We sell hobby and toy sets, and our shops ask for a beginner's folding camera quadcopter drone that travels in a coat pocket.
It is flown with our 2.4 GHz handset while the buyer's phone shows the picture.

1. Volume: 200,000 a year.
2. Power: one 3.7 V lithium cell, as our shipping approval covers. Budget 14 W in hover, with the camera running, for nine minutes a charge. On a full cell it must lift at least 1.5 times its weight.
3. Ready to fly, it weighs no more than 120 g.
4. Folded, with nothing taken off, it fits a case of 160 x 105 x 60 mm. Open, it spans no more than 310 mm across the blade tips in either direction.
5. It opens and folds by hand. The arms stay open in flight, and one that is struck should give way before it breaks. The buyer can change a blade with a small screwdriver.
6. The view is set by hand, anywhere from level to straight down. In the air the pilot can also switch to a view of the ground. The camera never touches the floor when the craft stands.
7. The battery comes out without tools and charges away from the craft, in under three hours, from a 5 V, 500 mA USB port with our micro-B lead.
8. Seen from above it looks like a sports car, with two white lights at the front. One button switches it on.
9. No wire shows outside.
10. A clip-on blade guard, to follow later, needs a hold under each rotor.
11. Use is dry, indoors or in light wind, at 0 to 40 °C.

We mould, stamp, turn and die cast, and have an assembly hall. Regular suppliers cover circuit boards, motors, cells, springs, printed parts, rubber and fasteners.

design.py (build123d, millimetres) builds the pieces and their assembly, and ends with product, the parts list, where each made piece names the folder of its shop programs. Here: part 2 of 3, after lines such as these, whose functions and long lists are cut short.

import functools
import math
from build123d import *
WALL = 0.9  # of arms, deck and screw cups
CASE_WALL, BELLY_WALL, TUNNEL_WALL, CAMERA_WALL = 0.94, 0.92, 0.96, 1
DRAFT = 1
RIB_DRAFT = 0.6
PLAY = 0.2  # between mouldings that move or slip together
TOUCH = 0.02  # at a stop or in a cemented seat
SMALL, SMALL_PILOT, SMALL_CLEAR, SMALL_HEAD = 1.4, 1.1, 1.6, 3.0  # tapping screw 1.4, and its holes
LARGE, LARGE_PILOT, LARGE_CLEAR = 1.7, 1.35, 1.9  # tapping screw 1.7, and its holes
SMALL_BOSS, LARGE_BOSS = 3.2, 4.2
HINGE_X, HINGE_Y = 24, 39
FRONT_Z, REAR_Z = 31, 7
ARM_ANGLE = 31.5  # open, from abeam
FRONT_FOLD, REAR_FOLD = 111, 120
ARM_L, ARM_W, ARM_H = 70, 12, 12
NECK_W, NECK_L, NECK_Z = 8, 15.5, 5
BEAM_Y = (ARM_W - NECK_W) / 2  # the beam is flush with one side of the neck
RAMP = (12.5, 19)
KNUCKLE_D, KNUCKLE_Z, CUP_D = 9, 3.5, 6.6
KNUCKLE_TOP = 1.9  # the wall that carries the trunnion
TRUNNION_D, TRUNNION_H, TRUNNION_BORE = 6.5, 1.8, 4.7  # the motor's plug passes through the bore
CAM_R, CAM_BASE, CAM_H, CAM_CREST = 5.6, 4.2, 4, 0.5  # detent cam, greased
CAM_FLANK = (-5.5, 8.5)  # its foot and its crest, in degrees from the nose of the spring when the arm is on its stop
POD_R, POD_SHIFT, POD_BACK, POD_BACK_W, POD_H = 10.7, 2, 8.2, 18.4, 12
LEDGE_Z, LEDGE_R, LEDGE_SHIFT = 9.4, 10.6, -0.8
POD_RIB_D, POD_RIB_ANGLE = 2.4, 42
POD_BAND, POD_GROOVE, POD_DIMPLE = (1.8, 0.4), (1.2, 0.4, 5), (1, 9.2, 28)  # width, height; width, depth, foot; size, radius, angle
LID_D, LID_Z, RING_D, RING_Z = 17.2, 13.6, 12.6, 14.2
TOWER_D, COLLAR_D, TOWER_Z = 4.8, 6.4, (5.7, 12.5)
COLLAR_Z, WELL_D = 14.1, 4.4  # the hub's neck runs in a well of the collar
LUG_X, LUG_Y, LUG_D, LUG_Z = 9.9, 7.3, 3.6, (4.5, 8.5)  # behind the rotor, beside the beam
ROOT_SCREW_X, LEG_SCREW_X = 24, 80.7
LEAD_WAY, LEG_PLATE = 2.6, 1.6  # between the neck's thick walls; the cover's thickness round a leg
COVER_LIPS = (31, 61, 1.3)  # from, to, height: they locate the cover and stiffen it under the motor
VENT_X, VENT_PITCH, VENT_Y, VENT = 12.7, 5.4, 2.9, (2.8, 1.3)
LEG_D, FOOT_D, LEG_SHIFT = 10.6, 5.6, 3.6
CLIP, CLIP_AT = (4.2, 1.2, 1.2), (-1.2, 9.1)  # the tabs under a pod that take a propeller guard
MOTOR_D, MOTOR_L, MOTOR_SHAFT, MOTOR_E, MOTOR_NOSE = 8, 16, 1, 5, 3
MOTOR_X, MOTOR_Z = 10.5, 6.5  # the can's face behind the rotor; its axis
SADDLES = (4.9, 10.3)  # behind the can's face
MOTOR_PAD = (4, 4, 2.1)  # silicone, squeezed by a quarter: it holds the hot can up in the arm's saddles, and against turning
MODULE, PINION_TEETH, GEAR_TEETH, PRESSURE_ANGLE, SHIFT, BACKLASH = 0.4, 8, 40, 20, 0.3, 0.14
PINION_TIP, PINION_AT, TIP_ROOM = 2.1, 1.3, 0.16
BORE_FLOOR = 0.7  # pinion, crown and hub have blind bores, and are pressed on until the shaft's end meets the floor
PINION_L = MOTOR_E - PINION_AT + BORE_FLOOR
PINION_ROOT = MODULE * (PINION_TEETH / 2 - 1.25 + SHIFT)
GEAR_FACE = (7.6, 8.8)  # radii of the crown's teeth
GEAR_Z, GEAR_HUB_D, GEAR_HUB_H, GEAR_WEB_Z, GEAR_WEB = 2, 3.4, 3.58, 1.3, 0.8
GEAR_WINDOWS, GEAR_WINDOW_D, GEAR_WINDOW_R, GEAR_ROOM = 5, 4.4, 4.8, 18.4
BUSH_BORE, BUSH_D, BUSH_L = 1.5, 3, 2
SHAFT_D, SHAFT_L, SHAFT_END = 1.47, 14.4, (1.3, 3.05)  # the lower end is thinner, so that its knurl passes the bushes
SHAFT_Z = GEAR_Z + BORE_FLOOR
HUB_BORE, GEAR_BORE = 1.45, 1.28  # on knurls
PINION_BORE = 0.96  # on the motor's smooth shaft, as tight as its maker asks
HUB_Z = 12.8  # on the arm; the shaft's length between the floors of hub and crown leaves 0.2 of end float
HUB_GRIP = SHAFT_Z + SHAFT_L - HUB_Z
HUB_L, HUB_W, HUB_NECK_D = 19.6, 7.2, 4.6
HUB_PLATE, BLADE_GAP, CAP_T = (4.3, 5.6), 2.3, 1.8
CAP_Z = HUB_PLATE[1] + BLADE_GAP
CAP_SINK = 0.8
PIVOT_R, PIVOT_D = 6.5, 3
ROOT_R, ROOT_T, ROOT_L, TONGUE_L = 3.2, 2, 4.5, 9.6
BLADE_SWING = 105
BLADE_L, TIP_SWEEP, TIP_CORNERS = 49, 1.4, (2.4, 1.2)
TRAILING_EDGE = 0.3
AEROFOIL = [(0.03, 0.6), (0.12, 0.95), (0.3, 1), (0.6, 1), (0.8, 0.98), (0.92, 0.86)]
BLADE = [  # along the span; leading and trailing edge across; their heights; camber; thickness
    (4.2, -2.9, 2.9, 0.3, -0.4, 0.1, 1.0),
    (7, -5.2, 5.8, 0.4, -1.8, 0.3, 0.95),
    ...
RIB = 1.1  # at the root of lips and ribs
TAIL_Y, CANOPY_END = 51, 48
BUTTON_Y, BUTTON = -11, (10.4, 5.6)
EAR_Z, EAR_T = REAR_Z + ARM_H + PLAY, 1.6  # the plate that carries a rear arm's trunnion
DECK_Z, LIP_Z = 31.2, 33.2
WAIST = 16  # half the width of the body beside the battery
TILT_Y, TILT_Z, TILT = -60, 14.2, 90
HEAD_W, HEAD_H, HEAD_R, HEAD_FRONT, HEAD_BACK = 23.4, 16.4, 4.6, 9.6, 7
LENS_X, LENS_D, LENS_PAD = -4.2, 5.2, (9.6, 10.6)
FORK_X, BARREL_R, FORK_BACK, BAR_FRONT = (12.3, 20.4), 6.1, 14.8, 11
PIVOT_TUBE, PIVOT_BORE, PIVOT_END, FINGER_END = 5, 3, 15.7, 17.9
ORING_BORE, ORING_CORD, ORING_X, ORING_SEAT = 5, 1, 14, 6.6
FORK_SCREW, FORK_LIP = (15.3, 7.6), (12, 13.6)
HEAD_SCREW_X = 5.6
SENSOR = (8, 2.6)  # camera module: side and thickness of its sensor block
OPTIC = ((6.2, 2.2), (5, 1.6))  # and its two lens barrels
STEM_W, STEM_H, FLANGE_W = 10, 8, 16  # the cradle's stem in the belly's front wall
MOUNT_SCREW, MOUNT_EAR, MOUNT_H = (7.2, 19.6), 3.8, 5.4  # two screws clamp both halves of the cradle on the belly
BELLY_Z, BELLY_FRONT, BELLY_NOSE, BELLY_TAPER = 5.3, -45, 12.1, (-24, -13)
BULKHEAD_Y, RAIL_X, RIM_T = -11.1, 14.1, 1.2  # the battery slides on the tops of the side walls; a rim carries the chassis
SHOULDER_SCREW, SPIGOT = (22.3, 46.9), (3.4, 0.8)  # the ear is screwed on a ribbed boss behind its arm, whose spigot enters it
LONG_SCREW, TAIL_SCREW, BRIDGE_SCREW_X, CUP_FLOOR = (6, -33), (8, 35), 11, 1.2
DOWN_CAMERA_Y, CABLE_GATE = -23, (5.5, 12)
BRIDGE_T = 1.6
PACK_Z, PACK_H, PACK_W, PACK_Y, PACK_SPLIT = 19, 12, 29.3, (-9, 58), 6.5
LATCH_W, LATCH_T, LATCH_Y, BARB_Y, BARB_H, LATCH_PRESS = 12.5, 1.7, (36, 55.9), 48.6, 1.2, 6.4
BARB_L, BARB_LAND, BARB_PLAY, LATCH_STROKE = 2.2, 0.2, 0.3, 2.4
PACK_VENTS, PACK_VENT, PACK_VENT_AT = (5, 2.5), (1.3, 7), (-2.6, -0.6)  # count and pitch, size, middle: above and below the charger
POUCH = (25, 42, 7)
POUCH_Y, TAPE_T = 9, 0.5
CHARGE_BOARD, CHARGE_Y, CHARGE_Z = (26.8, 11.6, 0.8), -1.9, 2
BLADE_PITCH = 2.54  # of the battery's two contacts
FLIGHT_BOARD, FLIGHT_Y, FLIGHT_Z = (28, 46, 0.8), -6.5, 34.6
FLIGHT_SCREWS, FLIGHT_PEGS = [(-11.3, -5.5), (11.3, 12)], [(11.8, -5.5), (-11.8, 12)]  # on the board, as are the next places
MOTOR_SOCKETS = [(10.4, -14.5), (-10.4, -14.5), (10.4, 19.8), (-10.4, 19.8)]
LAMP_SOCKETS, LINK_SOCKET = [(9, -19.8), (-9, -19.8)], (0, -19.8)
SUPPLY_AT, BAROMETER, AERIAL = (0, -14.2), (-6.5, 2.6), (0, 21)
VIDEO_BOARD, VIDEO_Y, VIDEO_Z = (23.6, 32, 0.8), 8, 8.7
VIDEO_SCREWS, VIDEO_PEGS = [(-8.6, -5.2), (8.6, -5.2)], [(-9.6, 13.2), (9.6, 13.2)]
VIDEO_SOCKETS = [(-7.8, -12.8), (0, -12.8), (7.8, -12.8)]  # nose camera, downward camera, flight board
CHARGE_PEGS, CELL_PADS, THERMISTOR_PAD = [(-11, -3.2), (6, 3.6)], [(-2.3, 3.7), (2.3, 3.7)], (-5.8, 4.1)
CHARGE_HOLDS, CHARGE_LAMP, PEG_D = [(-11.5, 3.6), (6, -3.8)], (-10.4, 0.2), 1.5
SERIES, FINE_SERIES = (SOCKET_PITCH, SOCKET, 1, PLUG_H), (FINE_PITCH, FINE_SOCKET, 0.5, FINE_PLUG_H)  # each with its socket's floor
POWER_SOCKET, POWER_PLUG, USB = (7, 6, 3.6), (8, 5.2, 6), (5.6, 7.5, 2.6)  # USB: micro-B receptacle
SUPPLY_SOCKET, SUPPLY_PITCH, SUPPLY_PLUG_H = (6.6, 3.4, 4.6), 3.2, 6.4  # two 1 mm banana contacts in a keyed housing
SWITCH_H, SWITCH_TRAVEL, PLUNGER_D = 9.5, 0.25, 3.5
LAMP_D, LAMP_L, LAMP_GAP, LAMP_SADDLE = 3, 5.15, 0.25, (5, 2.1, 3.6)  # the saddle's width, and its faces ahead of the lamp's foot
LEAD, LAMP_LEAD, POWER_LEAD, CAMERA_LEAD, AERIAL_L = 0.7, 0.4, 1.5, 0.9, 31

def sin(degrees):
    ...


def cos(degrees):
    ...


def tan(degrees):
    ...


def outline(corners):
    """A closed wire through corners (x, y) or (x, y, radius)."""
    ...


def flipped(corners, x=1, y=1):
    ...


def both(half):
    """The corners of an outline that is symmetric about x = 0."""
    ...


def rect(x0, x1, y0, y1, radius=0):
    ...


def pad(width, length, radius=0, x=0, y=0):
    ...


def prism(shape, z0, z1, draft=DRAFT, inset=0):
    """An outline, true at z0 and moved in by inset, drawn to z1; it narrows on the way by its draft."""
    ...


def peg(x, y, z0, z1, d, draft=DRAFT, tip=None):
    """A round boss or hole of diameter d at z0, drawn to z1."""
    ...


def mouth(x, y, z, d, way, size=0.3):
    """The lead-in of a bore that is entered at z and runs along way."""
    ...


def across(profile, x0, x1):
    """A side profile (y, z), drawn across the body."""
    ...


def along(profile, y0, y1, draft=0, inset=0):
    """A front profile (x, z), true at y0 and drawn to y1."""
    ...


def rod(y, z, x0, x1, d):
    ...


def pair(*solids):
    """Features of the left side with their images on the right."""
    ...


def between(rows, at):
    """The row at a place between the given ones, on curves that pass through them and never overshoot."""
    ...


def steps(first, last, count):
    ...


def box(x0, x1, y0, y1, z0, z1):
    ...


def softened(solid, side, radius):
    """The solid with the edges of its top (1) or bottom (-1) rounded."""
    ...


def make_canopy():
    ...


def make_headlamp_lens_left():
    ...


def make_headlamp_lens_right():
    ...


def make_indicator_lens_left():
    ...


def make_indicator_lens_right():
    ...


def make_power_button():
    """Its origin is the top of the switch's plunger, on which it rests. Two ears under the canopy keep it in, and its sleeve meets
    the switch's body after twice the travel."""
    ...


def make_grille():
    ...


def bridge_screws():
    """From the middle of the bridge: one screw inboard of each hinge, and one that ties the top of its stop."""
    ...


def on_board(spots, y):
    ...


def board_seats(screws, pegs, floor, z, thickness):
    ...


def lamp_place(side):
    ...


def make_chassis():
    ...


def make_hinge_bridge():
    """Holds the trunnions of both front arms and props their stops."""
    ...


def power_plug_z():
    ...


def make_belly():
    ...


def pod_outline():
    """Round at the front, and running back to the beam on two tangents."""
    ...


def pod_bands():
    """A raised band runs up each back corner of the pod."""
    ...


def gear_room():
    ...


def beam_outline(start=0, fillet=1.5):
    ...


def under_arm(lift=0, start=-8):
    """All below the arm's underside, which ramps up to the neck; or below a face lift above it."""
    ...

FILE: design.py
def ledge(depth=0):
    """What is taken off the outer top of the pod."""
    return prism(rect(ARM_L, ARM_L + 20, -20, 20), LEDGE_Z - depth, 20, 0) - peg(ARM_L + LEDGE_SHIFT, BEAM_Y, LEDGE_Z - depth, 20,
            2 * (LEDGE_R - depth))


def lugs():
    return [(ARM_L - LUG_X, BEAM_Y + s * LUG_Y) for s in (1, -1)]


def vents():
    return [(ARM_L - VENT_X - k * VENT_PITCH, BEAM_Y + s * VENT_Y) for k in range(3) for s in (1, -1)]


def cam_outline():
    """The detent's lobe: the spring's nose lies against one flank when the arm is open, and against the other when it is folded."""
    first, (foot, crest) = 180 + ARM_ANGLE, CAM_FLANK
    last, middle = first - FRONT_FOLD, first - FRONT_FOLD / 2
    at = lambda r, angle: (r * cos(angle), r * sin(angle))
    flanks = [at(CAM_R, last + crest), at(CAM_BASE, last + foot), at(CAM_BASE, first - foot), at(CAM_R, first - crest)]
    lobe = Face(Wire([Edge.make_line(*flanks[:2]), Edge.make_three_point_arc(flanks[1], at(CAM_BASE, middle), flanks[2]),
                      Edge.make_line(*flanks[2:]), Edge.make_three_point_arc(flanks[3], at(CAM_R, middle), flanks[0])]))
    return lobe.fillet_2d(CAM_CREST, lobe.vertices().sort_by_distance((0, 0, 0))[2:]).outer_wire()


def motor_cradle(x0, x1, d):
    """The room of a round part that goes into the arm from below."""
    lean = d / 2 + MOTOR_Z * tan(2)
    return rod(BEAM_Y, MOTOR_Z, x0, x1,
               d) + across([(BEAM_Y - d / 2, MOTOR_Z), (BEAM_Y + d / 2, MOTOR_Z), (BEAM_Y + lean, 0), (BEAM_Y - lean, 0)], x0, x1)


def arm_room(wall=WALL):
    """The hollow of beam, pod and knuckle, to a wall's distance from the outside."""
    pod = prism(pod_outline(), WALL, POD_H - wall, inset=wall) - ledge(wall)
    return pod.fuse(prism(beam_outline(KNUCKLE_D / 2 - wall, 0), WALL, ARM_H - wall, inset=wall),
                    peg(ARM_L, BEAM_Y, POD_H - 2, LID_Z - wall, LID_D - 2 * wall - 1),
                    peg(0, 0, KNUCKLE_Z, ARM_H - wall, CUP_D + 2 * (WALL - wall), RIB_DRAFT))


def neck_walls():
    """The neck is solid but for the leads' way; its walls run on into the knuckle above the post, and out into those of the beam."""
    start, side, way = CUP_D / 2 + 0.2, NECK_W / 2 - WALL / 2, LEAD_WAY / 2
    flush = [(start, -side), (ROOT_SCREW_X, -side), (NECK_L, -way), (start, -way)]
    wide = side + ARM_W - NECK_W
    stepped = [(start, way), (NECK_L, way), (ROOT_SCREW_X + 3, wide), (ROOT_SCREW_X, wide), (NECK_L + 1, side + 0.8), (NECK_L, side),
               (start, side)]
    roots = [prism(flipped(rect(0, start + 0.5, way, side), 1, s), ARM_H - WALL / 2, NECK_Z + WALL, RIB_DRAFT) for s in (1, -1)]
    ceiling = along([(-KNUCKLE_D, ARM_H - KNUCKLE_TOP), (CUP_D, ARM_H - KNUCKLE_TOP), (RAMP[0], ARM_H - WALL / 2),
                     (-KNUCKLE_D, ARM_H - WALL / 2)], -side, side)
    return [*(prism(corners, ARM_H - WALL / 2, 2, RIB_DRAFT) for corners in (flush, stepped)), *roots, ceiling]


def make_arm(hand=1):
    face, low, high = ARM_L - MOTOR_X, *TOWER_Z
    rib = lambda x, z: prism(pad(WALL, ARM_W - WALL - 0.4, 0, x, BEAM_Y), z, ARM_H - WALL / 2, -RIB_DRAFT)
    with BuildPart() as arm:
        add(prism(pod_outline(), WALL, POD_H))
        add(ledge(), mode=Mode.SUBTRACT)
        add(prism(beam_outline(), WALL, ARM_H))
        add(under_arm(WALL), mode=Mode.SUBTRACT)
        add([peg(0, 0, KNUCKLE_Z, ARM_H, KNUCKLE_D, RIB_DRAFT), prism(cam_outline(), KNUCKLE_Z, KNUCKLE_Z + CAM_H, RIB_DRAFT)])
        add([peg(0, 0, ARM_H, ARM_H + TRUNNION_H - 0.3, TRUNNION_D, 0),
             peg(0, 0, ARM_H + TRUNNION_H - 0.3, ARM_H + TRUNNION_H, TRUNNION_D, 45)])
        add([peg(ARM_L, BEAM_Y, POD_H, LID_Z, LID_D, 10),
             peg(ARM_L, BEAM_Y, LID_Z, RING_Z, RING_D, 15) - peg(ARM_L, BEAM_Y, LID_Z, RING_Z, RING_D - 2.4, -15)])
        add([peg(ARM_L + LEDGE_SHIFT + LEDGE_R * cos(a), BEAM_Y + (LEDGE_R - 0.6) * sin(a), LEDGE_Z, POD_H - 0.2, POD_RIB_D, 3)
             for a in (POD_RIB_ANGLE, 0, -POD_RIB_ANGLE)])
        add([peg(x, y, WALL, top, d, 2) for x, y in lugs() for top, d in zip(LUG_Z, (LUG_D, LUG_D - 0.6))])
        add([prism(corners, WALL, POD_H) for corners in pod_bands()])
        add((arm_room() + prism(rect(0, KNUCKLE_D, -LEAD_WAY / 2 - 0.2, LEAD_WAY / 2 + 0.2), KNUCKLE_Z, ARM_H - KNUCKLE_TOP + 0.2,
                                RIB_DRAFT)).cut(*neck_walls()), mode=Mode.SUBTRACT)
        # Bearing tower, motor saddles and stops, screw bosses
        add([peg(ARM_L, BEAM_Y, low, high, TOWER_D, -RIB_DRAFT), peg(ARM_L, BEAM_Y, high - WALL, LID_Z, WELL_D + 2 * WALL, -3),
             peg(ARM_L, BEAM_Y, LID_Z, COLLAR_Z, COLLAR_D, 10)])
        add([rib(face - x, MOTOR_Z - 1.5) - motor_cradle(0, face, MOTOR_D - 2 * TOUCH) for x in SADDLES])
        add([rib(face + WALL / 2 + 0.1, MOTOR_Z - 1.5) - motor_cradle(0, ARM_L, MOTOR_NOSE + 0.1),
             rib(face - MOTOR_L - WALL / 2 - 0.15, MOTOR_Z - 1.5) - motor_cradle(0, face, MOTOR_D - 2.4)])
        add([peg(ROOT_SCREW_X, BEAM_Y, 2.4, ARM_H - WALL / 2, SMALL_BOSS, -RIB_DRAFT),
             peg(LEG_SCREW_X, BEAM_Y, WALL, LEDGE_Z - WALL / 2, SMALL_BOSS, -RIB_DRAFT)])
        add([peg(ARM_L, BEAM_Y, high, COLLAR_Z, WELL_D, -DRAFT), gear_room()], mode=Mode.SUBTRACT)
        seat = BUSH_D - 2 * TOUCH  # each bush is also shut in, between its shoulder and the gear or the hub
        add([peg(ARM_L, BEAM_Y, low, high, BUSH_D - 0.7, RIB_DRAFT), peg(ARM_L, BEAM_Y, low, low + BUSH_L - 0.1, seat, 0),
             peg(ARM_L, BEAM_Y, high, high - BUSH_L + 0.1, seat, 0)], mode=Mode.SUBTRACT)
        add([mouth(ARM_L, BEAM_Y, low, seat, 1), mouth(ARM_L, BEAM_Y, high, seat, -1), mouth(0, 0, KNUCKLE_Z, CUP_D, 1)],
            mode=Mode.SUBTRACT)
        add([peg(0, 0, ARM_H + TRUNNION_H, NECK_Z, TRUNNION_BORE, -0.5), peg(ROOT_SCREW_X, BEAM_Y, 2.4, ARM_H - 1.6, SMALL_PILOT, 0),
             *(peg(x, y, WALL, WALL + 4, SMALL_PILOT, 0) for x, y in [*lugs(), (LEG_SCREW_X, BEAM_Y)])], mode=Mode.SUBTRACT)
        with BuildSketch(Plane.XY.offset(ARM_H)):
            with Locations(*vents()):
                SlotOverall(*VENT)
        extrude(amount=-WALL, mode=Mode.SUBTRACT)
        (width, depth, foot), (size, radius, angle) = POD_GROOVE, POD_DIMPLE
        add([prism(pad(2 * depth, width, 0, ARM_L + POD_SHIFT + POD_R - foot * tan(DRAFT), BEAM_Y), foot, LEDGE_Z, -DRAFT),
             *(peg(ARM_L + radius * cos(a), BEAM_Y + radius * sin(a), POD_H, POD_H - 0.3, size, 20) for a in (angle, -angle))],
            mode=Mode.SUBTRACT)
        if hand < 0:
            mirror(about=Plane.XZ, mode=Mode.REPLACE)
    return arm.part


def make_arm_a():
    return make_arm(1)


def make_arm_b():
    return make_arm(-1)


def leg(wall=0):
    return peg(ARM_L + LEG_SHIFT, BEAM_Y, WALL, wall - FRONT_Z, LEG_D - 2 * wall, tip=FOOT_D - 2 * wall)


def make_cover(hand, front):
    face, lip = ARM_L - MOTOR_X, ARM_W / 2 - WALL - 0.15
    with BuildPart() as cover:
        add(prism(beam_outline(KNUCKLE_D / 2 + PLAY), 0, NECK_Z + WALL) & under_arm(WALL))
        add(under_arm(), mode=Mode.SUBTRACT)
        add([prism(pod_outline(), 0, WALL, 0), *(peg(x, y, 0, WALL, LUG_D, 0) for x, y in lugs())])
        add([prism(pad(*CLIP[:2], 0.3, ARM_L + CLIP_AT[0], BEAM_Y + s * CLIP_AT[1]), 0, -CLIP[2], 3) for s in (1, -1)])
        # Locating lips or the leg's plate, motor saddles, screw cup and vents
        spigot = prism(pod_outline(), WALL, LEG_PLATE, 3, WALL + 0.1) - peg(LEG_SCREW_X, BEAM_Y, WALL, 5, SMALL_BOSS + 2 * PLAY, -3)
        add(spigot if front else spigot.cut(prism(pod_outline(), WALL, LEG_PLATE, -3, WALL + 0.1 + RIB), box(0, ARM_L + 3, -20, 20, 0, 5)))
        add([prism(rect(*COVER_LIPS[:2], BEAM_Y + s * (lip - WALL), BEAM_Y + s * lip), WALL, WALL + COVER_LIPS[2], 0) for s in (1, -1)])
        add([prism(pad(RIB, MOTOR_D - 1, 0, face - x, BEAM_Y), WALL, MOTOR_Z - 2.2) - rod(BEAM_Y, MOTOR_Z, 0, face, MOTOR_D + PLAY)
             for x in SADDLES])
        add(peg(ROOT_SCREW_X, BEAM_Y, WALL, 2.4, SMALL_HEAD + 2 * WALL))
        add([peg(ROOT_SCREW_X, BEAM_Y, 0, 1.4, SMALL_HEAD),
             *(peg(x, y, 0, 2.4, SMALL_CLEAR, 0) for x, y in [(ROOT_SCREW_X, BEAM_Y), *lugs()])], mode=Mode.SUBTRACT)
        with BuildSketch():
            with Locations(*vents()):
                SlotOverall(*VENT)
        extrude(amount=WALL, mode=Mode.SUBTRACT)
        if front:
            add(leg())
            fillet(cover.edges().group_by(Axis.Z)[0], 0.6)
            add([leg(WALL), peg(ARM_L + LEG_SHIFT, BEAM_Y, WALL, LEG_PLATE, LEG_D - 2 * WALL, -3),
                 peg(LEG_SCREW_X, BEAM_Y, 0, WALL, SMALL_CLEAR, 0)], mode=Mode.SUBTRACT)
        if hand < 0:
            mirror(about=Plane.XZ, mode=Mode.REPLACE)
    return cover.part


def make_leg_cover_a():
    return make_cover(1, True)


def make_leg_cover_b():
    return make_cover(-1, True)


def make_rear_cover_a():
    return make_cover(1, False)


def make_rear_cover_b():
    return make_cover(-1, False)


def half_tooth(radius):
    """Half the angle that a pinion tooth fills at a radius, in radians."""
    pitch = MODULE * PINION_TEETH / 2
    involute = lambda r: math.tan(a := math.acos(min(1, pitch * cos(PRESSURE_ANGLE) / r))) - a
    return MODULE * (math.pi / 2 + 2 * SHIFT * tan(PRESSURE_ANGLE)) / (2 * pitch) + involute(pitch) - involute(radius)


def make_pinion():
    base = MODULE * PINION_TEETH / 2 * cos(PRESSURE_ANGLE)
    at = lambda r, side: (r * math.cos(half_tooth(r)), side * r * math.sin(half_tooth(r)))
    with BuildSketch() as tooth:
        with BuildLine():
            for side in (1, -1):
                Spline(*(at(r, side) for r in steps(base, PINION_TIP, 5)))
            Polyline(at(base, 1), at(PINION_ROOT - 0.2, 1), at(PINION_ROOT - 0.2, -1), at(base, -1))
            ThreePointArc(at(PINION_TIP, 1), (PINION_TIP, 0), at(PINION_TIP, -1))
        make_face()
    with BuildPart() as pinion:
        with BuildSketch():
            Circle(PINION_ROOT)
            with PolarLocations(0, PINION_TEETH):
                add(tooth.sketch)
        extrude(amount=PINION_L)
        add([peg(0, 0, 0, PINION_L - BORE_FLOOR, PINION_BORE, 0), mouth(0, 0, 0, PINION_BORE, 1, 0.2)], mode=Mode.SUBTRACT)
    return pinion.part


def crown_section(radius, root, tip):
    """At each radius a crown tooth is the rack that rolls on the pinion there."""
    rolling = radius * PINION_TEETH / GEAR_TEETH
    flank = math.acos(MODULE * PINION_TEETH / 2 * cos(PRESSURE_ANGLE) / rolling)
    thick = 2 * math.pi * radius / GEAR_TEETH - 2 * rolling * half_tooth(rolling) - BACKLASH
    half = lambda z: thick / 2 + (MOTOR_Z - GEAR_Z - rolling - z) * math.tan(flank)
    return Wire.make_polygon([(radius, -half(root), root), (radius, half(root), root), (radius, half(tip), tip), (radius, -half(tip), tip)])


def make_crown_gear():
    root, tip = (MOTOR_Z - GEAR_Z - radius - TIP_ROOM for radius in (PINION_TIP, PINION_ROOT))
    web, inner, outer = GEAR_WEB_Z + GEAR_WEB, GEAR_FACE[0] - 0.2, GEAR_FACE[1] + 0.1
    with BuildPart() as gear:
        with BuildSketch(Plane.XZ):
            Polygon((0, 0), (GEAR_HUB_D / 2 - 0.05, 0), (GEAR_HUB_D / 2, GEAR_WEB_Z), (outer, GEAR_WEB_Z), (outer, root),
                    (inner, root), (inner - 0.2, web),
                    (GEAR_HUB_D / 2, web), (GEAR_HUB_D / 2 - 0.2, GEAR_HUB_H), (GEAR_BORE / 2 + 0.2, GEAR_HUB_H),
                    (GEAR_BORE / 2, GEAR_HUB_H - 0.3), (GEAR_BORE / 2, BORE_FLOOR), (0, BORE_FLOOR), align=None)
        revolve(axis=Axis.Z)
        with PolarLocations(GEAR_WINDOW_R, GEAR_WINDOWS, 180 / GEAR_WINDOWS):
            Hole(GEAR_WINDOW_D / 2)
        tooth = Solid.make_loft([crown_section(r, root, tip) for r in GEAR_FACE], ruled=True)
        add([tooth.rotate(Axis.Z, (k + 0.5) * 360 / GEAR_TEETH) for k in range(GEAR_TEETH)])
    return gear.part


def shaft_profile(stock=0):
    """Half the shaft's section, with the stock that is ground off its journal."""
    end, r, step, hub = SHAFT_END[0] / 2, SHAFT_D / 2, SHAFT_END[1], SHAFT_L - HUB_GRIP
    journal = [(r + stock, step + 0.15), (r + stock, hub), (r, hub + 0.2)] if stock else [(r, step + 0.15)]
    return [(0, 0), (end - 0.2, 0), (end, 0.2), (end, step), *journal, (r, SHAFT_L - 0.2), (r - 0.2, SHAFT_L), (0, SHAFT_L)]


def make_rotor_shaft():
    """Knurled at both ends, for the gear and for the hub."""
    with BuildPart() as shaft:
        with BuildSketch(Plane.XZ):
            Polygon(*shaft_profile(), align=None)
        revolve(axis=Axis.Z)
    return shaft.part


def make_hub():
    low, high = HUB_PLATE
    stop = lambda y: PIVOT_R - (ROOT_R + TOUCH) / sin(BLADE_SWING) + y / tan(BLADE_SWING)  # a folded blade's shank lies on this line
    with BuildPart() as hub:
        with BuildSketch(Plane.XY.offset(low)):
            SlotOverall(HUB_L, HUB_W)
        extrude(amount=high - low)
        add(peg(0, 0, low, 0, HUB_NECK_D, 6))
        add(prism(both([(stop(3.2), -3.2), (stop(1.8), -1.8), (stop(1.8), 1.8), (stop(3.2), 3.2)]), high, CAP_Z, 0.5))
        add(pair(peg(PIVOT_R, 0, high, CAP_Z + CAP_T - 0.3, PIVOT_D, RIB_DRAFT)))
        chamfer(hub.edges().group_by(Axis.Z)[-1], 0.3)
        add([peg(0, 0, 0, HUB_GRIP, HUB_BORE, 0), mouth(0, 0, 0, HUB_BORE, 1, 0.2),
             peg(0, 0, HUB_GRIP + BORE_FLOOR, CAP_Z, SMALL_PILOT, 0)], mode=Mode.SUBTRACT)
        add([peg(s * PIVOT_R, 0, low, CAP_Z - 0.6, 1.2) for s in (1, -1)], mode=Mode.SUBTRACT)
    return hub.part


def make_hub_cap():
    with BuildPart() as cap:
        with BuildSketch():
            SlotOverall(HUB_L, HUB_W)
        extrude(amount=CAP_T, taper=2)
        fillet(cap.edges().group_by(Axis.Z)[-1], 0.5)
        with Locations((0, 0, CAP_T)):
            CounterBoreHole(SMALL_CLEAR / 2, SMALL_HEAD / 2, CAP_SINK)
            with Locations((PIVOT_R, 0), (-PIVOT_R, 0)):
                CounterSinkHole(PIVOT_D / 2 + 0.05, PIVOT_D / 2 + 0.3)
        add([mouth(s * PIVOT_R, 0, 0, PIVOT_D + 0.1, 1, 0.2) for s in (1, -1)], mode=Mode.SUBTRACT)
    return cap.part


def blade_section(row):
    """A cambered aerofoil, from the trailing edge over the back, round the nose and along the face."""
    x, lead, trail, lead_z, trail_z, camber, thick = row
    at = lambda t, depth: (x, lead + t * (trail - lead), lead_z + t * (trail_z - lead_z) + 4 * camber * t * (1 - t) + depth / 2)
    side = [*((t, share * thick) for t, share in AEROFOIL), (1, TRAILING_EDGE)]
    loop = [*((t, depth, -1) for t, depth in side[::-1]), (0, 0, 0), *((t, -depth, 1) for t, depth in side)]
    points = [at(t, depth) for t, depth, _ in loop]
    return Wire([Edge.make_spline(points, parameters=[1 + way * math.sqrt(t) for t, _, way in loop]),
                 Edge.make_line(points[-1], points[0])])


def blade_rows():
    return [between(BLADE, x) for x in steps(BLADE[0][0], BLADE_L, 20)]


def make_blade(hand):
    lead, trail = BLADE[-1][1:3]
    with BuildPart() as blade:
        add(Solid.make_loft([blade_section(row) for row in blade_rows()]))
        add(prism([(0, -20), (BLADE_L - TIP_SWEEP, lead, TIP_CORNERS[0]), (BLADE_L - 0.1, trail, TIP_CORNERS[1]), (0, 20)], -10, 10, 0),
            mode=Mode.INTERSECT)
        add(prism([(-ROOT_R, -ROOT_R, ROOT_R), (ROOT_L, -ROOT_R), (ROOT_L, ROOT_R), (-ROOT_R, ROOT_R, ROOT_R)], -ROOT_T / 2, ROOT_T / 2, 0))
        add(prism([(ROOT_L, -ROOT_R), (TONGUE_L, -2.4, 2.2), (TONGUE_L, 2.4, 2.2), (ROOT_L, ROOT_R)], -ROOT_T / 2, ROOT_T / 2, 0))
        Hole(PIVOT_D / 2 + PLAY / 2, ROOT_T)
        add(mouth(0, 0, -ROOT_T / 2, PIVOT_D + PLAY, 1, 0.2), mode=Mode.SUBTRACT)
        if hand < 0:
            mirror(about=Plane.XZ, mode=Mode.REPLACE)
    return blade.part


def make_blade_a():
    return make_blade(1)


def make_blade_b():
    return make_blade(-1)


def head_shell(depth, wall=0):
    """One half of the camera head, from its joint face to depth along y; or what lies a wall inside it."""
    body = prism(pad(HEAD_W - 2 * wall, HEAD_H - 2 * wall, HEAD_R - wall), 0, abs(depth) - wall, 3)
    return softened(body, 1, (1.3 if depth < 0 else 2.4) - wall).rotate(Axis.X, 90 if depth < 0 else -90)


def stud(x, z, y0, y1, d, draft=DRAFT):
    return Plane.XZ * peg(x, z, -y0, -y1, d, draft)


def trunnions(way):
    """The halves of both trunnions that lie on one side of the head's joint; one is bored for the lead, the other carries the stop."""
    tubes = pair(rod(0, 0, HEAD_W / 2 - 0.6, PIVOT_END, PIVOT_TUBE), rod(0, 0, HEAD_W / 2 - 0.6, FORK_X[0] - 0.1, PIVOT_TUBE + 2))
    if way > 0:
        tubes.append(rod(0, 0, PIVOT_END, FINGER_END, PIVOT_TUBE))  # the finger that meets the cradle's stop
    return [t & box(-30, 30, *sorted((0, 9 * way)), -9, 9) for t in tubes]


def make_camera_front():
    inside, side = WALL - HEAD_FRONT, SENSOR[0] + 0.1
    with BuildPart() as front:
        add([head_shell(-HEAD_FRONT), *trunnions(-1)])
        add(along(pad(HEAD_W - 4.4, HEAD_H - 4.4, HEAD_R - 2.2), -HEAD_FRONT, 0.25 - HEAD_FRONT, 20), mode=Mode.SUBTRACT)
        add(along(pad(*LENS_PAD, 3, LENS_X), 0.25 - HEAD_FRONT, -HEAD_FRONT - 0.6, 20))
        add([head_shell(-HEAD_FRONT, CAMERA_WALL) & box(-20, 20, inside + 0.35, 0, -20, 20), rod(0, 0, -20, 0, PIVOT_BORE)],
            mode=Mode.SUBTRACT)
        # The module's pocket and the screw boss
        add(along(pad(side, side, 0, LENS_X), inside + 4.4, inside + 0.1, -DRAFT, -RIB))
        add([along(pad(side, side, 0, LENS_X), inside + OPTIC[0][1], 0, -DRAFT), stud(LENS_X, 0, inside - 0.1, 0, OPTIC[0][0] + 0.3, 0)],
            mode=Mode.SUBTRACT)
        add(stud(HEAD_SCREW_X, 0, 0, inside, SMALL_BOSS, -RIB_DRAFT))
        add([stud(HEAD_SCREW_X, 0, 0, -4, SMALL_PILOT, 0), stud(LENS_X, 0, 0, -HEAD_FRONT - 1, LENS_D, 0)], mode=Mode.SUBTRACT)
    return front.part


def make_camera_back():
    inside, module = HEAD_BACK - CAMERA_WALL, WALL - HEAD_FRONT + OPTIC[0][1] + SENSOR[1]
    with BuildPart() as back:
        add([head_shell(HEAD_BACK), *trunnions(1)])
        add([head_shell(HEAD_BACK, CAMERA_WALL), rod(0, 0, -20, 0, PIVOT_BORE)], mode=Mode.SUBTRACT)
        # Posts behind the module, locating lips and the screw cup
        add([stud(LENS_X, z, module + 0.05, inside, 1.8, -RIB_DRAFT) for z in (-2.8, 2.8)])
        lips = [along(pad(2.4, RIB + 0.4, 0, x, s * (HEAD_H / 2 - WALL - RIB / 2 + 0.1)), 0, inside, -RIB_DRAFT)
                & head_shell(HEAD_BACK, WALL / 2) for x in (-5, 5) for s in (1, -1)]
        add([*lips, *(along(pad(2.4, RIB, 0, x, s * (HEAD_H / 2 - WALL - RIB / 2 - 0.1)), 0, -1, 5) for x in (-5, 5) for s in (1, -1))])
        add(stud(HEAD_SCREW_X, 0, 0, inside, SMALL_HEAD + 2 * WALL, -RIB_DRAFT))
        add([stud(HEAD_SCREW_X, 0, 1.1, HEAD_BACK, SMALL_HEAD, -RIB_DRAFT), stud(HEAD_SCREW_X, 0, 0, 1.1, SMALL_CLEAR, 0)],
            mode=Mode.SUBTRACT)
    return back.part


def fork(wall=0):
    """The upper half of the cradle: two barrels, their arms and the bar between; or what lies a wall inside it."""
    x0, x1, top = FORK_X[0] + wall, FORK_X[1] - wall, BARREL_R - wall
    section = Face(Plane.XZ * outline([(x0, 0), (x1, 0), (x1 - top * tan(4), top, 2 - wall), (x0 + top * tan(2), top, 1.1 - wall)]))
    arm = Solid.revolve(section, 90, Axis.X) + Solid.extrude(section, (0, FORK_BACK, 0))
    arm &= prism(rect(0, 30, -20, FORK_BACK - wall), 0, 10, 2)
    return prism(rect(-x0 - 1, x0 + 1, BAR_FRONT + wall, FORK_BACK - wall), 0, top - 1.2, 2).fuse(*pair(arm)).clean()


def cable_way():
    return prism(rect(-2, 2, FORK_BACK - 1.5, FORK_BACK + 4), 0, 1.5, 3)


def make_cradle(side):
    """The cap (1) or the base (-1) of the camera's fork; both are drawn upward, and the base is then turned over."""
    flange, ear = BELLY_FRONT - TILT_Y + BELLY_WALL + 0.2, MOUNT_H if side > 0 else STEM_H / 2
    with BuildPart() as cradle:
        add([fork(), prism(rect(-STEM_W / 2, STEM_W / 2, FORK_BACK - 0.5, flange + 0.5), 0, STEM_H / 2),
             prism(rect(-FLANGE_W / 2, FLANGE_W / 2, flange, flange + 1.25), 0, STEM_H / 2)])
        add(pair(peg(*MOUNT_SCREW, 0, ear, MOUNT_EAR, RIB_DRAFT),
                 prism(rect(FLANGE_W / 2 - 1.8, FLANGE_W / 2 - 0.2, flange + 0.5, MOUNT_SCREW[1]), 0, STEM_H / 2)))
        add([fork(CAMERA_WALL), cable_way(), *pair(peg(*MOUNT_SCREW, 0, ear, SMALL_PILOT if side > 0 else SMALL_CLEAR, 0))],
            mode=Mode.SUBTRACT)
        # O-ring seats, screw bosses, stop and lips
        add(pair(prism(rect(FORK_X[0] + WALL / 2, ORING_X + 1.65, -9, ORING_SEAT / 2 + 1), 0, BARREL_R, RIB_DRAFT) & fork(WALL / 2),
                 peg(*FORK_SCREW, 0, BARREL_R, SMALL_CLEAR + 2 * RIB, -RIB_DRAFT) & fork(WALL / 2)))
        add(pair(rod(0, 0, FORK_X[0] - 1, ORING_X + 2, PIVOT_TUBE + 0.15), rod(0, 0, ORING_X - 0.6, ORING_X + 0.6, ORING_SEAT)),
            mode=Mode.SUBTRACT)
        if side > 0:
            add(pair(prism(rect(FORK_X[1] - 2 * RIB, FORK_X[1] - WALL / 2, FORK_LIP[0], FORK_BACK), 0, BARREL_R, -RIB_DRAFT)
                     & fork(WALL / 2), prism(rect(FORK_X[1] - 2 * RIB, FORK_X[1] - RIB, *FORK_LIP), 0, -1, 5)))
            add(pair(peg(*FORK_SCREW, 0, BARREL_R - 1.1, SMALL_PILOT, 0)), mode=Mode.SUBTRACT)
        else:
            add(prism(rect(PIVOT_END + 0.4, FINGER_END, -9, -TOUCH - 0.04), TOUCH, BARREL_R, -0.5) & fork(WALL / 2))
            add(pair(peg(*FORK_SCREW, 0, BARREL_R, SMALL_CLEAR, 0)), mode=Mode.SUBTRACT)
            mirror(about=Plane.XY, mode=Mode.REPLACE)
    return cradle.part


def make_cradle_cap():
    return make_cradle(1)


def make_cradle_base():
    return make_cradle(-1)


def pack_half(z, wall=0):
    """The battery case from its joint to the height z, or what lies a wall inside it; its tail is as wide as the body."""
    corners = both([(PACK_W / 2, PACK_Y[0], 1.5), (PACK_W / 2, TAIL_Y - 0.06), (WAIST, TAIL_Y - 0.06), (WAIST, PACK_Y[1], 3)])
    way = 1 if z > PACK_SPLIT else -1
    return prism(corners, PACK_SPLIT, z - way * (min(wall, WALL) if way > 0 else wall), inset=wall)


def pack_windows():
    top = CHARGE_Z + CHARGE_BOARD[2]
    return [prism(pad(POWER_SOCKET[0] + 0.2, 3, 0, 0, PACK_Y[0]), top - 0.1, PACK_SPLIT, -DRAFT),
            prism(pad(3, USB[1] + 0.4, 0, PACK_W / 2, CHARGE_Y), top - 0.2, PACK_SPLIT, -DRAFT)]


def pack_vents():
    (count, pitch), (width, length), (x, y) = PACK_VENTS, PACK_VENT, PACK_VENT_AT
    return [prism(pad(width, length, width / 2, x + (k - (count - 1) / 2) * pitch, y), 0, PACK_H, 0) for k in range(count)]


def make_battery_tray():
    with BuildPart() as tray:
        add(pack_half(0))
        chamfer(tray.edges().group_by(Axis.Z)[0], 0.4)
        add([pack_half(0, CASE_WALL), *pack_windows(), *pack_vents()], mode=Mode.SUBTRACT)
        add(board_seats([], on_board(CHARGE_PEGS, CHARGE_Y), CASE_WALL, CHARGE_Z, CHARGE_BOARD[2]))
        add([peg(x, CHARGE_Y - 3.6, CHARGE_Z, CASE_WALL, 1.8, -DRAFT) for x in (0, PACK_W / 2 - 3.5)])
        add([prism(pad(POUCH[0] - 8, RIB, 0, 0, POUCH_Y + POUCH[1] + 1.1), CASE_WALL, CASE_WALL + 2.8)])
        add(prism(pad(5, RIB, 0, 0, LATCH_Y[1] - 0.7), PACK_H - LATCH_T - LATCH_STROKE, CASE_WALL, -RIB_DRAFT))  # the thumb's stop
    return tray.part

def make_battery_lid():
    """Its latch is a tongue cut out of the top, with a barb and a thumb pad."""
    root, end = LATCH_Y
    under = PACK_H - WALL
    with BuildPart() as lid:
        add(pack_half(PACK_H))
        add([pack_half(PACK_H, CASE_WALL), *pack_vents()], mode=Mode.SUBTRACT)
        with BuildSketch(Plane.XY.offset(under)):
            with Locations((0, root)):
                Rectangle(LATCH_W + 2, end - root + 1, align=(Align.CENTER, Align.MIN))
                Rectangle(LATCH_W, end - root, align=(Align.CENTER, Align.MIN), mode=Mode.SUBTRACT)
        extrude(amount=WALL, mode=Mode.SUBTRACT)
        add(box(-LATCH_W / 2, LATCH_W / 2, root - 3, end, PACK_H - LATCH_T, under))
        add(across([(BARB_Y - BARB_L, PACK_H), (BARB_Y, PACK_H), (BARB_Y, PACK_H + BARB_H), (BARB_Y - BARB_LAND, PACK_H + BARB_H)],
                   -LATCH_W / 2, LATCH_W / 2))
        add([prism(pad(LATCH_W, 1, 0, 0, y), PACK_H, PACK_H + 1.3, 6) for y in steps(end - 3.7, end - 0.5, 3)])
        for side, y in ((PACK_W / 2 - CASE_WALL, POUCH_Y - 2.5), (WAIST - CASE_WALL, TAIL_Y + 2.6)):  # locating ribs, clear of the cell
            add(pair(prism(rect(side - 1, side + 0.3, y - 1, y + 1), PACK_SPLIT, under, -RIB_DRAFT),
                     prism(rect(side - 1, side - 0.05, y - 1, y + 1), PACK_SPLIT, PACK_SPLIT - 1, 2)))
        add([peg(x, CHARGE_Y + y, CHARGE_Z + CHARGE_BOARD[2] + TOUCH, under, 1.6, -RIB_DRAFT) for x, y in CHARGE_HOLDS])
        add(peg(CHARGE_LAMP[0], CHARGE_Y + CHARGE_LAMP[1], under, PACK_H, 1.4, 0), mode=Mode.SUBTRACT)
    return lid.part


def make_board(size, holes, pegs, radius=2):
    with BuildPart() as board:
        with BuildSketch():
            RectangleRounded(*size[:2], radius)
            for spots, d in (*holes, (pegs, PEG_D + 0.1)):
                with Locations(*spots):
                    Circle(d / 2, mode=Mode.SUBTRACT)
        extrude(amount=size[2])
    return board.part


def make_flight_board():
    return make_board(FLIGHT_BOARD, [(FLIGHT_SCREWS, SMALL_CLEAR)], FLIGHT_PEGS)


def make_video_board():
    return make_board(VIDEO_BOARD, [(VIDEO_SCREWS, SMALL_CLEAR)], VIDEO_PEGS, 1)


def make_charge_board():
    return make_board(CHARGE_BOARD, [], CHARGE_PEGS, 1)


BELOW, ABOVE = (Align.CENTER, Align.CENTER, Align.MAX), (Align.CENTER, Align.CENTER, Align.MIN)


def make_screw(d, length):
    head, high = {SMALL: (2.7, 1.16), LARGE: (3.2, 1.41)}[d]
    with BuildPart() as screw:
        with BuildSketch(Plane.XZ):
            Polygon((0, -length), (0.15, -length), (d / 2, 0.8 * d - length), (d / 2, 0), (head / 2, 0), (head / 2, 0.58 * high),
                    (0.35 * head, high), (0, high), align=None)
        revolve(axis=Axis.Z)
        with BuildSketch(Plane.XY.offset(high)):
            Rectangle(0.55 * head, 0.35)
            Rectangle(0.35, 0.55 * head)
        extrude(amount=-0.6 * high, mode=Mode.SUBTRACT)
    return screw.part


def make_motor_can():
    with BuildPart() as can:
        Cylinder(MOTOR_D / 2, MOTOR_L, align=BELOW)
        fillet(can.edges().group_by(Axis.Z)[-1], 0.4)
        Cylinder(MOTOR_NOSE / 2, 0.8, align=ABOVE)
        with Locations((0, 0, -MOTOR_L)):
            Cylinder(MOTOR_D / 2 - 0.5, 0.8, mode=Mode.SUBTRACT)
        with Locations((0, 0, 0.8)):
            Hole(MOTOR_SHAFT / 2 + 0.03, MOTOR_L - 1.2)
    return can.part


def make_motor_shaft():
    with BuildPart() as shaft:
        with Locations((0, 0, MOTOR_E)):
            Cylinder(MOTOR_SHAFT / 2, MOTOR_E + MOTOR_L - 3, align=BELOW)
        chamfer(shaft.edges().group_by(Axis.Z)[-1], 0.1)
    return shaft.part


def make_bush():
    with BuildPart() as bush:
        Cylinder(BUSH_D / 2, BUSH_L, align=ABOVE)
        Hole(BUSH_BORE / 2)
        chamfer(bush.edges().filter_by(GeomType.CIRCLE), 0.15)
    return bush.part


def make_o_ring():
    with BuildPart() as ring:
        Torus((ORING_BORE + ORING_CORD) / 2, ORING_CORD / 2)
    return ring.part


def make_camera_module():
    (barrel, barrel_l), (nose, nose_l) = OPTIC
    with BuildPart() as module:
        Box(SENSOR[0], SENSOR[0], SENSOR[1], align=BELOW)
        Cylinder(barrel / 2, barrel_l, align=ABOVE)
        Cylinder(nose / 2, barrel_l + nose_l, align=ABOVE)
        with Locations((0, 0, barrel_l + nose_l)):
            Cone(0.8, nose / 2 - 0.5, 0.7, align=BELOW, mode=Mode.SUBTRACT)
    return module.part


def make_lamp():
    with BuildPart() as lamp:
        Cylinder(LAMP_D / 2, LAMP_L, align=ABOVE)
        fillet(lamp.edges().group_by(Axis.Z)[-1], 1.45)
        Cylinder(1.9, 1, align=ABOVE)
        with GridLocations(2.5, 0, 2, 1):
            Box(0.5, 0.5, 4, align=BELOW)
    return lamp.part


def make_cell():
    with BuildPart() as cell:
        Box(*POUCH, align=(Align.CENTER, Align.MIN, Align.MIN))
        fillet(cell.edges().filter_by(Axis.Y), 0.3 * POUCH[2])
        chamfer(cell.faces().sort_by(Axis.Y)[-1].edges(), 0.4)
    return cell.part


def make_cell_tape():
    with BuildPart() as tape:
        Box(POUCH[0] - 7, POUCH[1] - 10, TAPE_T, align=ABOVE)
    return tape.part


def make_motor_pad():
    """At its free height; the can squeezes it."""
    with BuildPart() as cushion:
        Box(*MOTOR_PAD, align=ABOVE)
    return cushion.part


def make_barometer_foam():
    with BuildPart() as foam:
        Box(5, 5, 3.5, align=ABOVE)
        Box(3.2, 3.2, 1.3, align=ABOVE, mode=Mode.SUBTRACT)
    return foam.part


def make_aerial():
    with BuildPart() as aerial:
        with BuildLine(Plane.YZ):
            FilletPolyline((0, 0), (0, 3), (AERIAL_L - 3, 1.5), radius=2)
        with BuildSketch():
            Circle(LEAD / 2)
        sweep()
    return aerial.part


def make_switch_body():
    with BuildPart() as body:
        Box(6, 6, 3.5, align=ABOVE)
        with GridLocations(7.5, 4.5, 2, 2):
            Box(1.5, 0.7, 0.3, align=ABOVE)
        with Locations((0, 0, 3.5)):
            Hole(PLUNGER_D / 2 + 0.1, 0.8 + SWITCH_TRAVEL)
    return body.part


def make_switch_plunger():
    with BuildPart() as plunger:
        with Locations((0, 0, SWITCH_H)):
            Cylinder(PLUNGER_D / 2, SWITCH_H - 2.7, align=BELOW)
        chamfer(plunger.edges().group_by(Axis.Z)[-1], 0.15)
    return plunger.part


def plug_outline(poles, series, play=0):
    """A plug of a wire-to-board series, with its key on one side."""
    pitch, size = series[:2]
    x, y = ((poles - 1) * pitch + size[0]) / 2 - 0.45 + play, size[1] / 2 - 0.45 + play
    return both([(x, -y), (x, y - 0.4), (0.5 + play, y - 0.4), (0.5 + play, y)])


def make_socket(poles, series=SERIES):
    pitch, size, floor, _ = series
    with BuildPart() as socket:
        Box((poles - 1) * pitch + size[0], *size[1:], align=ABOVE)
        add(prism(plug_outline(poles, series, -TOUCH / 2), floor, size[2], 0), mode=Mode.SUBTRACT)
    return socket.part


def make_plug(poles, series=SERIES):
    pitch, size, floor, top = series
    head = size[2] + (top - size[2]) / 4
    with BuildPart() as plug:
        add(prism(plug_outline(poles, series), floor, top, 0))
        with Locations((0, 0, head)):
            Box((poles - 1) * pitch + size[0], 1.6, top - head, align=ABOVE)
    return plug.part


def supply_outline(play=0):
    """The supply plug's section: one end is bevelled, so that it goes in one way only."""
    x, y = (v / 2 - 0.5 + play for v in SUPPLY_SOCKET[:2])
    return [(-x, -y), (x - 0.8, -y), (x, 0.8 - y), (x, y - 0.8), (x - 0.8, y), (-x, y)]


def make_supply_socket():
    with BuildPart() as socket:
        Box(*SUPPLY_SOCKET, align=ABOVE)
        add(prism(supply_outline(-TOUCH / 2), 1, SUPPLY_SOCKET[2], 0), mode=Mode.SUBTRACT)
    return socket.part


def make_supply_plug():
    with BuildPart() as plug:
        add(prism(supply_outline(), 1, SUPPLY_PLUG_H, 0))
        with Locations((0, 0, SUPPLY_SOCKET[2] + 0.2)):
            Box(*SUPPLY_SOCKET[:2], SUPPLY_PLUG_H - SUPPLY_SOCKET[2] - 0.2, align=ABOVE)
    return plug.part


def make_power_socket():
    with BuildPart() as socket:
        Box(*POWER_SOCKET, align=(Align.CENTER, Align.MIN, Align.CENTER))
        with GridLocations(BLADE_PITCH, 0, 2, 1):
            Box(0.7, POWER_SOCKET[1] - 0.8, 2, align=(Align.CENTER, Align.MIN, Align.CENTER), mode=Mode.SUBTRACT)
    return socket.part


def make_power_plug():
    """Its origin is the middle of its face; a groove on each side takes the belly's bulkhead."""
    with BuildPart() as plug:
        Box(*POWER_PLUG, align=(Align.CENTER, Align.MAX, Align.CENTER))
        with Locations((0, BULKHEAD_Y - BELLY_WALL / 2 - PACK_Y[0] + PLAY)):
            with GridLocations(POWER_PLUG[0], 0, 2, 1):
                Box(2, BELLY_WALL + 0.35, POWER_PLUG[2], mode=Mode.SUBTRACT)
        with GridLocations(BLADE_PITCH, 0, 2, 1):
            Box(0.64, 5, 1.8, align=(Align.CENTER, Align.MIN, Align.CENTER))
    return plug.part


def make_usb_socket():
    with BuildPart() as socket:
        Box(*USB, align=(Align.MAX, Align.CENTER, Align.MIN))
        with Locations((0, 0, USB[2] / 2)):
            Box(3.6, 6.9, 1.85, align=(Align.MAX, Align.CENTER, Align.CENTER), mode=Mode.SUBTRACT)
        with Locations((-0.8, 0, USB[2] / 2 + 0.3)):
            Box(3, 5, 0.6, align=(Align.MAX, Align.CENTER, Align.CENTER))
    return socket.part


# The four corners: the side and end of the body, the hub's heading, and each blade's angle from straight out
CORNERS = {
    "front left": (1, -1, 113, (100, 9)),
    "front right": (-1, -1, 110, (101, 9)),
    "rear left": (1, 1, 71, (58, 70)),
    "rear right": (-1, 1, 91, (-98, -55)),
}


def hand(corner):
    """1 on the diagonal of the clockwise rotors, whose arms fold anticlockwise."""
    side, end = CORNERS[corner][:2]
    return -side * end


def arm_place(corner):
    side, end = CORNERS[corner][:2]
    return Pos(side * HINGE_X, end * HINGE_Y, FRONT_Z if end < 0 else REAR_Z) * Rot(0, 0,
            math.degrees(math.atan2(end * sin(ARM_ANGLE), side * cos(ARM_ANGLE))))


def on_arm(corner, x, y, z):
    return arm_place(corner) * Pos(x, y * hand(corner), z)


def pod_place(corner, z):
    return on_arm(corner, ARM_L, BEAM_Y, z)


def hub_place(corner, z=0):
    return Pos(pod_place(corner, HUB_Z + z).position) * Rot(0, 0, CORNERS[corner][2])


def blade_place(corner, k):
    return hub_place(corner, HUB_PLATE[1] + BLADE_GAP / 2) * Rot(0, 0, 180 * k) * Pos(PIVOT_R, 0, 0) * Rot(0, 0, CORNERS[corner][3][k])


def motor_place(corner, ahead=0):
    return on_arm(corner, ARM_L - MOTOR_X + ahead, BEAM_Y, MOTOR_Z) * Rot(0, 90, 0)


def cover_screws(corner):
    return [on_arm(corner, x, y, z) * UPWARD for x, y, z in [*((*p, 0) for p in lugs()), (ROOT_SCREW_X, BEAM_Y, 1.4)]]


def on_flight_board(spot, z=0):
    return Pos(spot[0], FLIGHT_Y + spot[1], FLIGHT_Z + FLIGHT_BOARD[2] + z)


def on_video_board(spot, z=0):
    return Pos(spot[0], VIDEO_Y + spot[1], VIDEO_Z + VIDEO_BOARD[2] + z)


def on_charge_board(spot, z=0):
    return Pos(spot[0], CHARGE_Y + spot[1], PACK_Z + CHARGE_Z + CHARGE_BOARD[2] + z)


def xyz(place):
    return [round(v, 3) for v in place.position]


def heading(place, way=(0, 0, 1)):
    """A direction of a place's own frame, in the product's."""
    return [round(v, 4) for v in (place * Pos(way)).position - place.position]


UPWARD = Rot(180, 0, 0)  # a screw that goes in from below
TILT_AXIS = Pos(0, TILT_Y, TILT_Z)
SWITCH_AT = (0, BUTTON_Y - FLIGHT_Y)
SOCKETS_2, FINE_SOCKETS_2 = ([on_flight_board(p) for p in spots] for spots in (MOTOR_SOCKETS, LAMP_SOCKETS))
SOCKETS_4 = [on_flight_board(LINK_SOCKET), on_video_board(VIDEO_SOCKETS[2])]
FINE_SOCKETS_4 = [on_video_board(p) for p in VIDEO_SOCKETS[:2]]
NOSE_MODULE = TILT_AXIS * Pos(LENS_X, WALL - HEAD_FRONT + OPTIC[0][1], 0) * Rot(90, 0, 0)
DOWN_MODULE = Pos(0, DOWN_CAMERA_Y, BELLY_Z + BELLY_WALL + OPTIC[0][1]) * UPWARD
SHELL_SCREWS = [Pos(s * x, y, z) * UPWARD for (x, y), z in ((LONG_SCREW, DECK_Z - CUP_FLOOR), (TAIL_SCREW, FLIGHT_Z - 1.1))
                for s in (1, -1)]
MOUNT_SCREWS = [TILT_AXIS * Pos(x, y, -STEM_H / 2 - CUP_FLOOR) * UPWARD for x, y in both([MOUNT_SCREW])]


if __name__ == "__main__":
    A, B = ([c for c in CORNERS if hand(c) == h] for h in (1, -1))
    FRONT, REAR = ([c for c in CORNERS if CORNERS[c][1] == end] for end in (-1, 1))
    arm_a, arm_b, blade_a, blade_b = make_arm_a(), make_arm_b(), make_blade_a(), make_blade_b()
    can, motor_shaft, motor_pad, pinion = make_motor_can(), make_motor_shaft(), make_motor_pad(), make_pinion()
    gear, shaft, bush = make_crown_gear(), make_rotor_shaft(), make_bush()
    hub, cap, module, o_ring, lamp = make_hub(), make_hub_cap(), make_camera_module(), make_o_ring(), make_lamp()
    socket_2, plug_2, socket_4, plug_4 = make_socket(2), make_plug(2), make_socket(4), make_plug(4)
    fine_socket_2, fine_plug_2 = make_socket(2, FINE_SERIES), make_plug(2, FINE_SERIES)
    fine_socket_4, fine_plug_4 = make_socket(4, FINE_SERIES), make_plug(4, FINE_SERIES)
    small_screw, shell_screw, fork_screw = make_screw(SMALL, 4), make_screw(SMALL, 5), make_screw(SMALL, 10)
    shoulder_screw, hub_screw = make_screw(LARGE, 6), make_screw(SMALL, 3.5)
    assembly = Compound(children=[
        Location() * make_chassis(),  # Chassis-1
        Location() * make_belly(),  # Belly-1
        Location() * make_canopy(),  # Canopy-1
        Location() * make_grille(),  # Grille-1
        Location() * make_headlamp_lens_left(),  # Headlamp lens left-1
        Location() * make_headlamp_lens_right(),  # Headlamp lens right-1
        Location() * make_indicator_lens_left(),  # Indicator lens left-1
        Location() * make_indicator_lens_right(),  # Indicator lens right-1
        Pos(0, -HINGE_Y, FRONT_Z + ARM_H + PLAY) * make_hinge_bridge(),  # Hinge bridge-1
        *[place * shell_screw for place in SHELL_SCREWS],  # Shell screw
        *[Pos(x, y, EAR_Z + EAR_T) * shoulder_screw for x, y in both([SHOULDER_SCREW])],  # Shoulder screw
        *[Pos(x, y - HINGE_Y, FRONT_Z + ARM_H + PLAY + BRIDGE_T) * shell_screw for x, y in bridge_screws()],  # Bridge screw
        *[lamp_place(s) * lamp for s in (1, -1)],  # Lamp
        *[arm_place(c) * arm_a for c in A],  # Arm A
        *[arm_place(c) * arm_b for c in B],  # Arm B
        arm_place("front left") * make_leg_cover_a(),  # Leg cover A-1
        arm_place("front right") * make_leg_cover_b(),  # Leg cover B-1
        arm_place("rear left") * make_rear_cover_b(),  # Rear cover B-1
        arm_place("rear right") * make_rear_cover_a(),  # Rear cover A-1
        *[place * small_screw for c in CORNERS for place in cover_screws(c)],  # Cover screw
        *[on_arm(c, LEG_SCREW_X, BEAM_Y, 0) * UPWARD * small_screw for c in FRONT],  # Leg screw
        *[on_arm(c, ARM_L - MOTOR_X - sum(SADDLES) / 2, BEAM_Y, WALL) * motor_pad for c in CORNERS],  # Motor pad
        *[motor_place(c) * can for c in B],  # Motor can
        *[motor_place(c) * motor_shaft for c in B],  # Motor shaft
        *[motor_place(c) * can for c in A],  # Reverse motor can
        *[motor_place(c) * motor_shaft for c in A],  # Reverse motor shaft
        *[motor_place(c, PINION_AT) * pinion for c in CORNERS],  # Pinion
        *[pod_place(c, GEAR_Z) * gear for c in CORNERS],  # Crown gear
        *[pod_place(c, SHAFT_Z) * shaft for c in CORNERS],  # Rotor shaft
        *[pod_place(c, z) * bush for c in CORNERS for z in (TOWER_Z[0] - 0.1, TOWER_Z[1] + 0.1 - BUSH_L)],  # Bush
        *[hub_place(c) * hub for c in CORNERS],  # Hub
        *[hub_place(c, CAP_Z) * cap for c in CORNERS],  # Hub cap
        *[hub_place(c, CAP_Z + CAP_T - CAP_SINK) * hub_screw for c in CORNERS],  # Hub screw
        *[blade_place(c, k) * blade_a for c in A for k in (0, 1)],  # Blade A
        *[blade_place(c, k) * blade_b for c in B for k in (0, 1)],  # Blade B
        TILT_AXIS * make_cradle_base(),  # Cradle base-1
        TILT_AXIS * make_cradle_cap(),  # Cradle cap-1
        *[TILT_AXIS * Pos(s * FORK_SCREW[0], FORK_SCREW[1], -BARREL_R) * UPWARD * fork_screw for s in (1, -1)],  # Cradle screw
        *[place * fork_screw for place in MOUNT_SCREWS],  # Mount screw
        TILT_AXIS * make_camera_front(),  # Camera front-1
        TILT_AXIS * make_camera_back(),  # Camera back-1
        TILT_AXIS * Pos(HEAD_SCREW_X, 1.1, 0) * Rot(-90, 0, 0) * small_screw,  # Camera screw-1
        *[TILT_AXIS * Pos(s * ORING_X, 0, 0) * Rot(0, 90, 0) * o_ring for s in (1, -1)],  # Friction O-ring
        *[place * module for place in (NOSE_MODULE, DOWN_MODULE)],  # Camera module
        Pos(0, FLIGHT_Y, FLIGHT_Z) * make_flight_board(),  # Flight board-1
        Pos(0, VIDEO_Y, VIDEO_Z) * make_video_board(),  # Video board-1
        *[place * small_screw for place in (*map(on_flight_board, FLIGHT_SCREWS), *map(on_video_board, VIDEO_SCREWS))],  # Board screw
        on_flight_board(BAROMETER) * make_barometer_foam(),  # Barometer foam-1
        on_flight_board(AERIAL) * make_aerial(),  # Aerial-1
        on_flight_board(SWITCH_AT) * make_switch_body(),  # Switch body-1
        on_flight_board(SWITCH_AT) * make_switch_plunger(),  # Switch plunger-1
        on_flight_board(SWITCH_AT, SWITCH_H) * make_power_button(),  # Power button-1
        *[place * socket_2 for place in SOCKETS_2],  # Two-pole socket
        *[place * plug_2 for place in SOCKETS_2],  # Two-pole plug
        *[place * socket_4 for place in SOCKETS_4],  # Four-pole socket
        *[place * plug_4 for place in SOCKETS_4],  # Four-pole plug
        *[place * fine_socket_2 for place in FINE_SOCKETS_2],  # Fine two-pole socket
        *[place * fine_plug_2 for place in FINE_SOCKETS_2],  # Fine two-pole plug
        *[place * fine_socket_4 for place in FINE_SOCKETS_4],  # Fine four-pole socket
        *[place * fine_plug_4 for place in FINE_SOCKETS_4],  # Fine four-pole plug
        on_flight_board(SUPPLY_AT) * make_supply_socket(),  # Supply socket-1
        on_flight_board(SUPPLY_AT) * make_supply_plug(),  # Supply plug-1
        Pos(0, PACK_Y[0] - PLAY, power_plug_z()) * make_power_plug(),  # Power plug-1
        Pos(0, 0, PACK_Z) * make_battery_tray(),  # Battery tray-1
        Pos(0, 0, PACK_Z) * make_battery_lid(),  # Battery lid-1
        Pos(0, POUCH_Y + POUCH[1] / 2, PACK_Z + CASE_WALL) * make_cell_tape(),  # Cell tape-1
        Pos(0, POUCH_Y, PACK_Z + CASE_WALL + TAPE_T) * make_cell(),  # Cell-1
        Pos(0, CHARGE_Y, PACK_Z + CHARGE_Z) * make_charge_board(),  # Charge board-1
        Pos(0, PACK_Y[0] + 0.1, power_plug_z()) * make_power_socket(),  # Power socket-1
        on_charge_board((PACK_W / 2 - 0.3, 0)) * make_usb_socket(),  # USB socket-1
    ])

    BLACK = "#1d1d1f plastic"
    MOTOR, REVERSE_MOTOR = (f"coreless motor 8 x 16, shaft 1, 3.7 V 1.8 A, 55000 rpm, 0.6 ohm, {kind} on pin 1 of its plug"
                            for kind in ("clockwise, leads red and blue, red", "anticlockwise, leads white and black, white"))
    SWITCH = "tactile switch 6 x 6 x 9.5, surface mount, 1.6 N"
    UP, DOWN = [0, 0, 1], [0, 0, -1]
    RATIO = GEAR_TEETH / PINION_TEETH
    NUMBER = {c: k + 1 for k, c in enumerate(CORNERS)}
    ARM = {c: f"Arm {kind}-{k + 1}" for kind, group in (("A", A), ("B", B)) for k, c in enumerate(group)}
    CAN, SPINDLE = ({c: f"{kind} {part}-{k + 1}" for kind, group in (("Reverse motor", A), ("Motor", B)) for k, c in enumerate(group)}
                    for part in ("can", "shaft"))
    COVER = {c: f"{'Leg' if c in FRONT else 'Rear'} cover {'A' if c in A else 'B'}-1" for c in CORNERS}
    BLADES = {c: [f"Blade {kind}-{2 * k + j}" for j in (1, 2)] for kind, group in (("A", A), ("B", B)) for k, c in enumerate(group)}
    FLOOR = {c: "Chassis-1" if c in FRONT else "Belly-1" for c in CORNERS}
    FOLD = {c: FRONT_FOLD if c in FRONT else REAR_FOLD for c in CORNERS}
    # For folding: the hub's angle to the arm, and both blades' to the hub
    PARKED = {c: (90, 90, -90) if c in FRONT else (2, 0, 0) for c in CORNERS}

    def made(name, material="ABS", finish=BLACK):
        return {name: {"folder": name.lower().replace(" ", "_"), "material": material, "finish": finish}}

    def bought(name, what, material, finish, grams, **more):
        return {name: {"bought": what, "material": material, "finish": finish, "grams": grams, **more}}

    def of(corner, piece, each=1):
        """The copies of a piece that belong to one corner."""
        return [f"{piece}-{each * (NUMBER[corner] - 1) + k + 1}" for k in range(each)]

    def one(corner, piece):
        return of(corner, piece)[0]
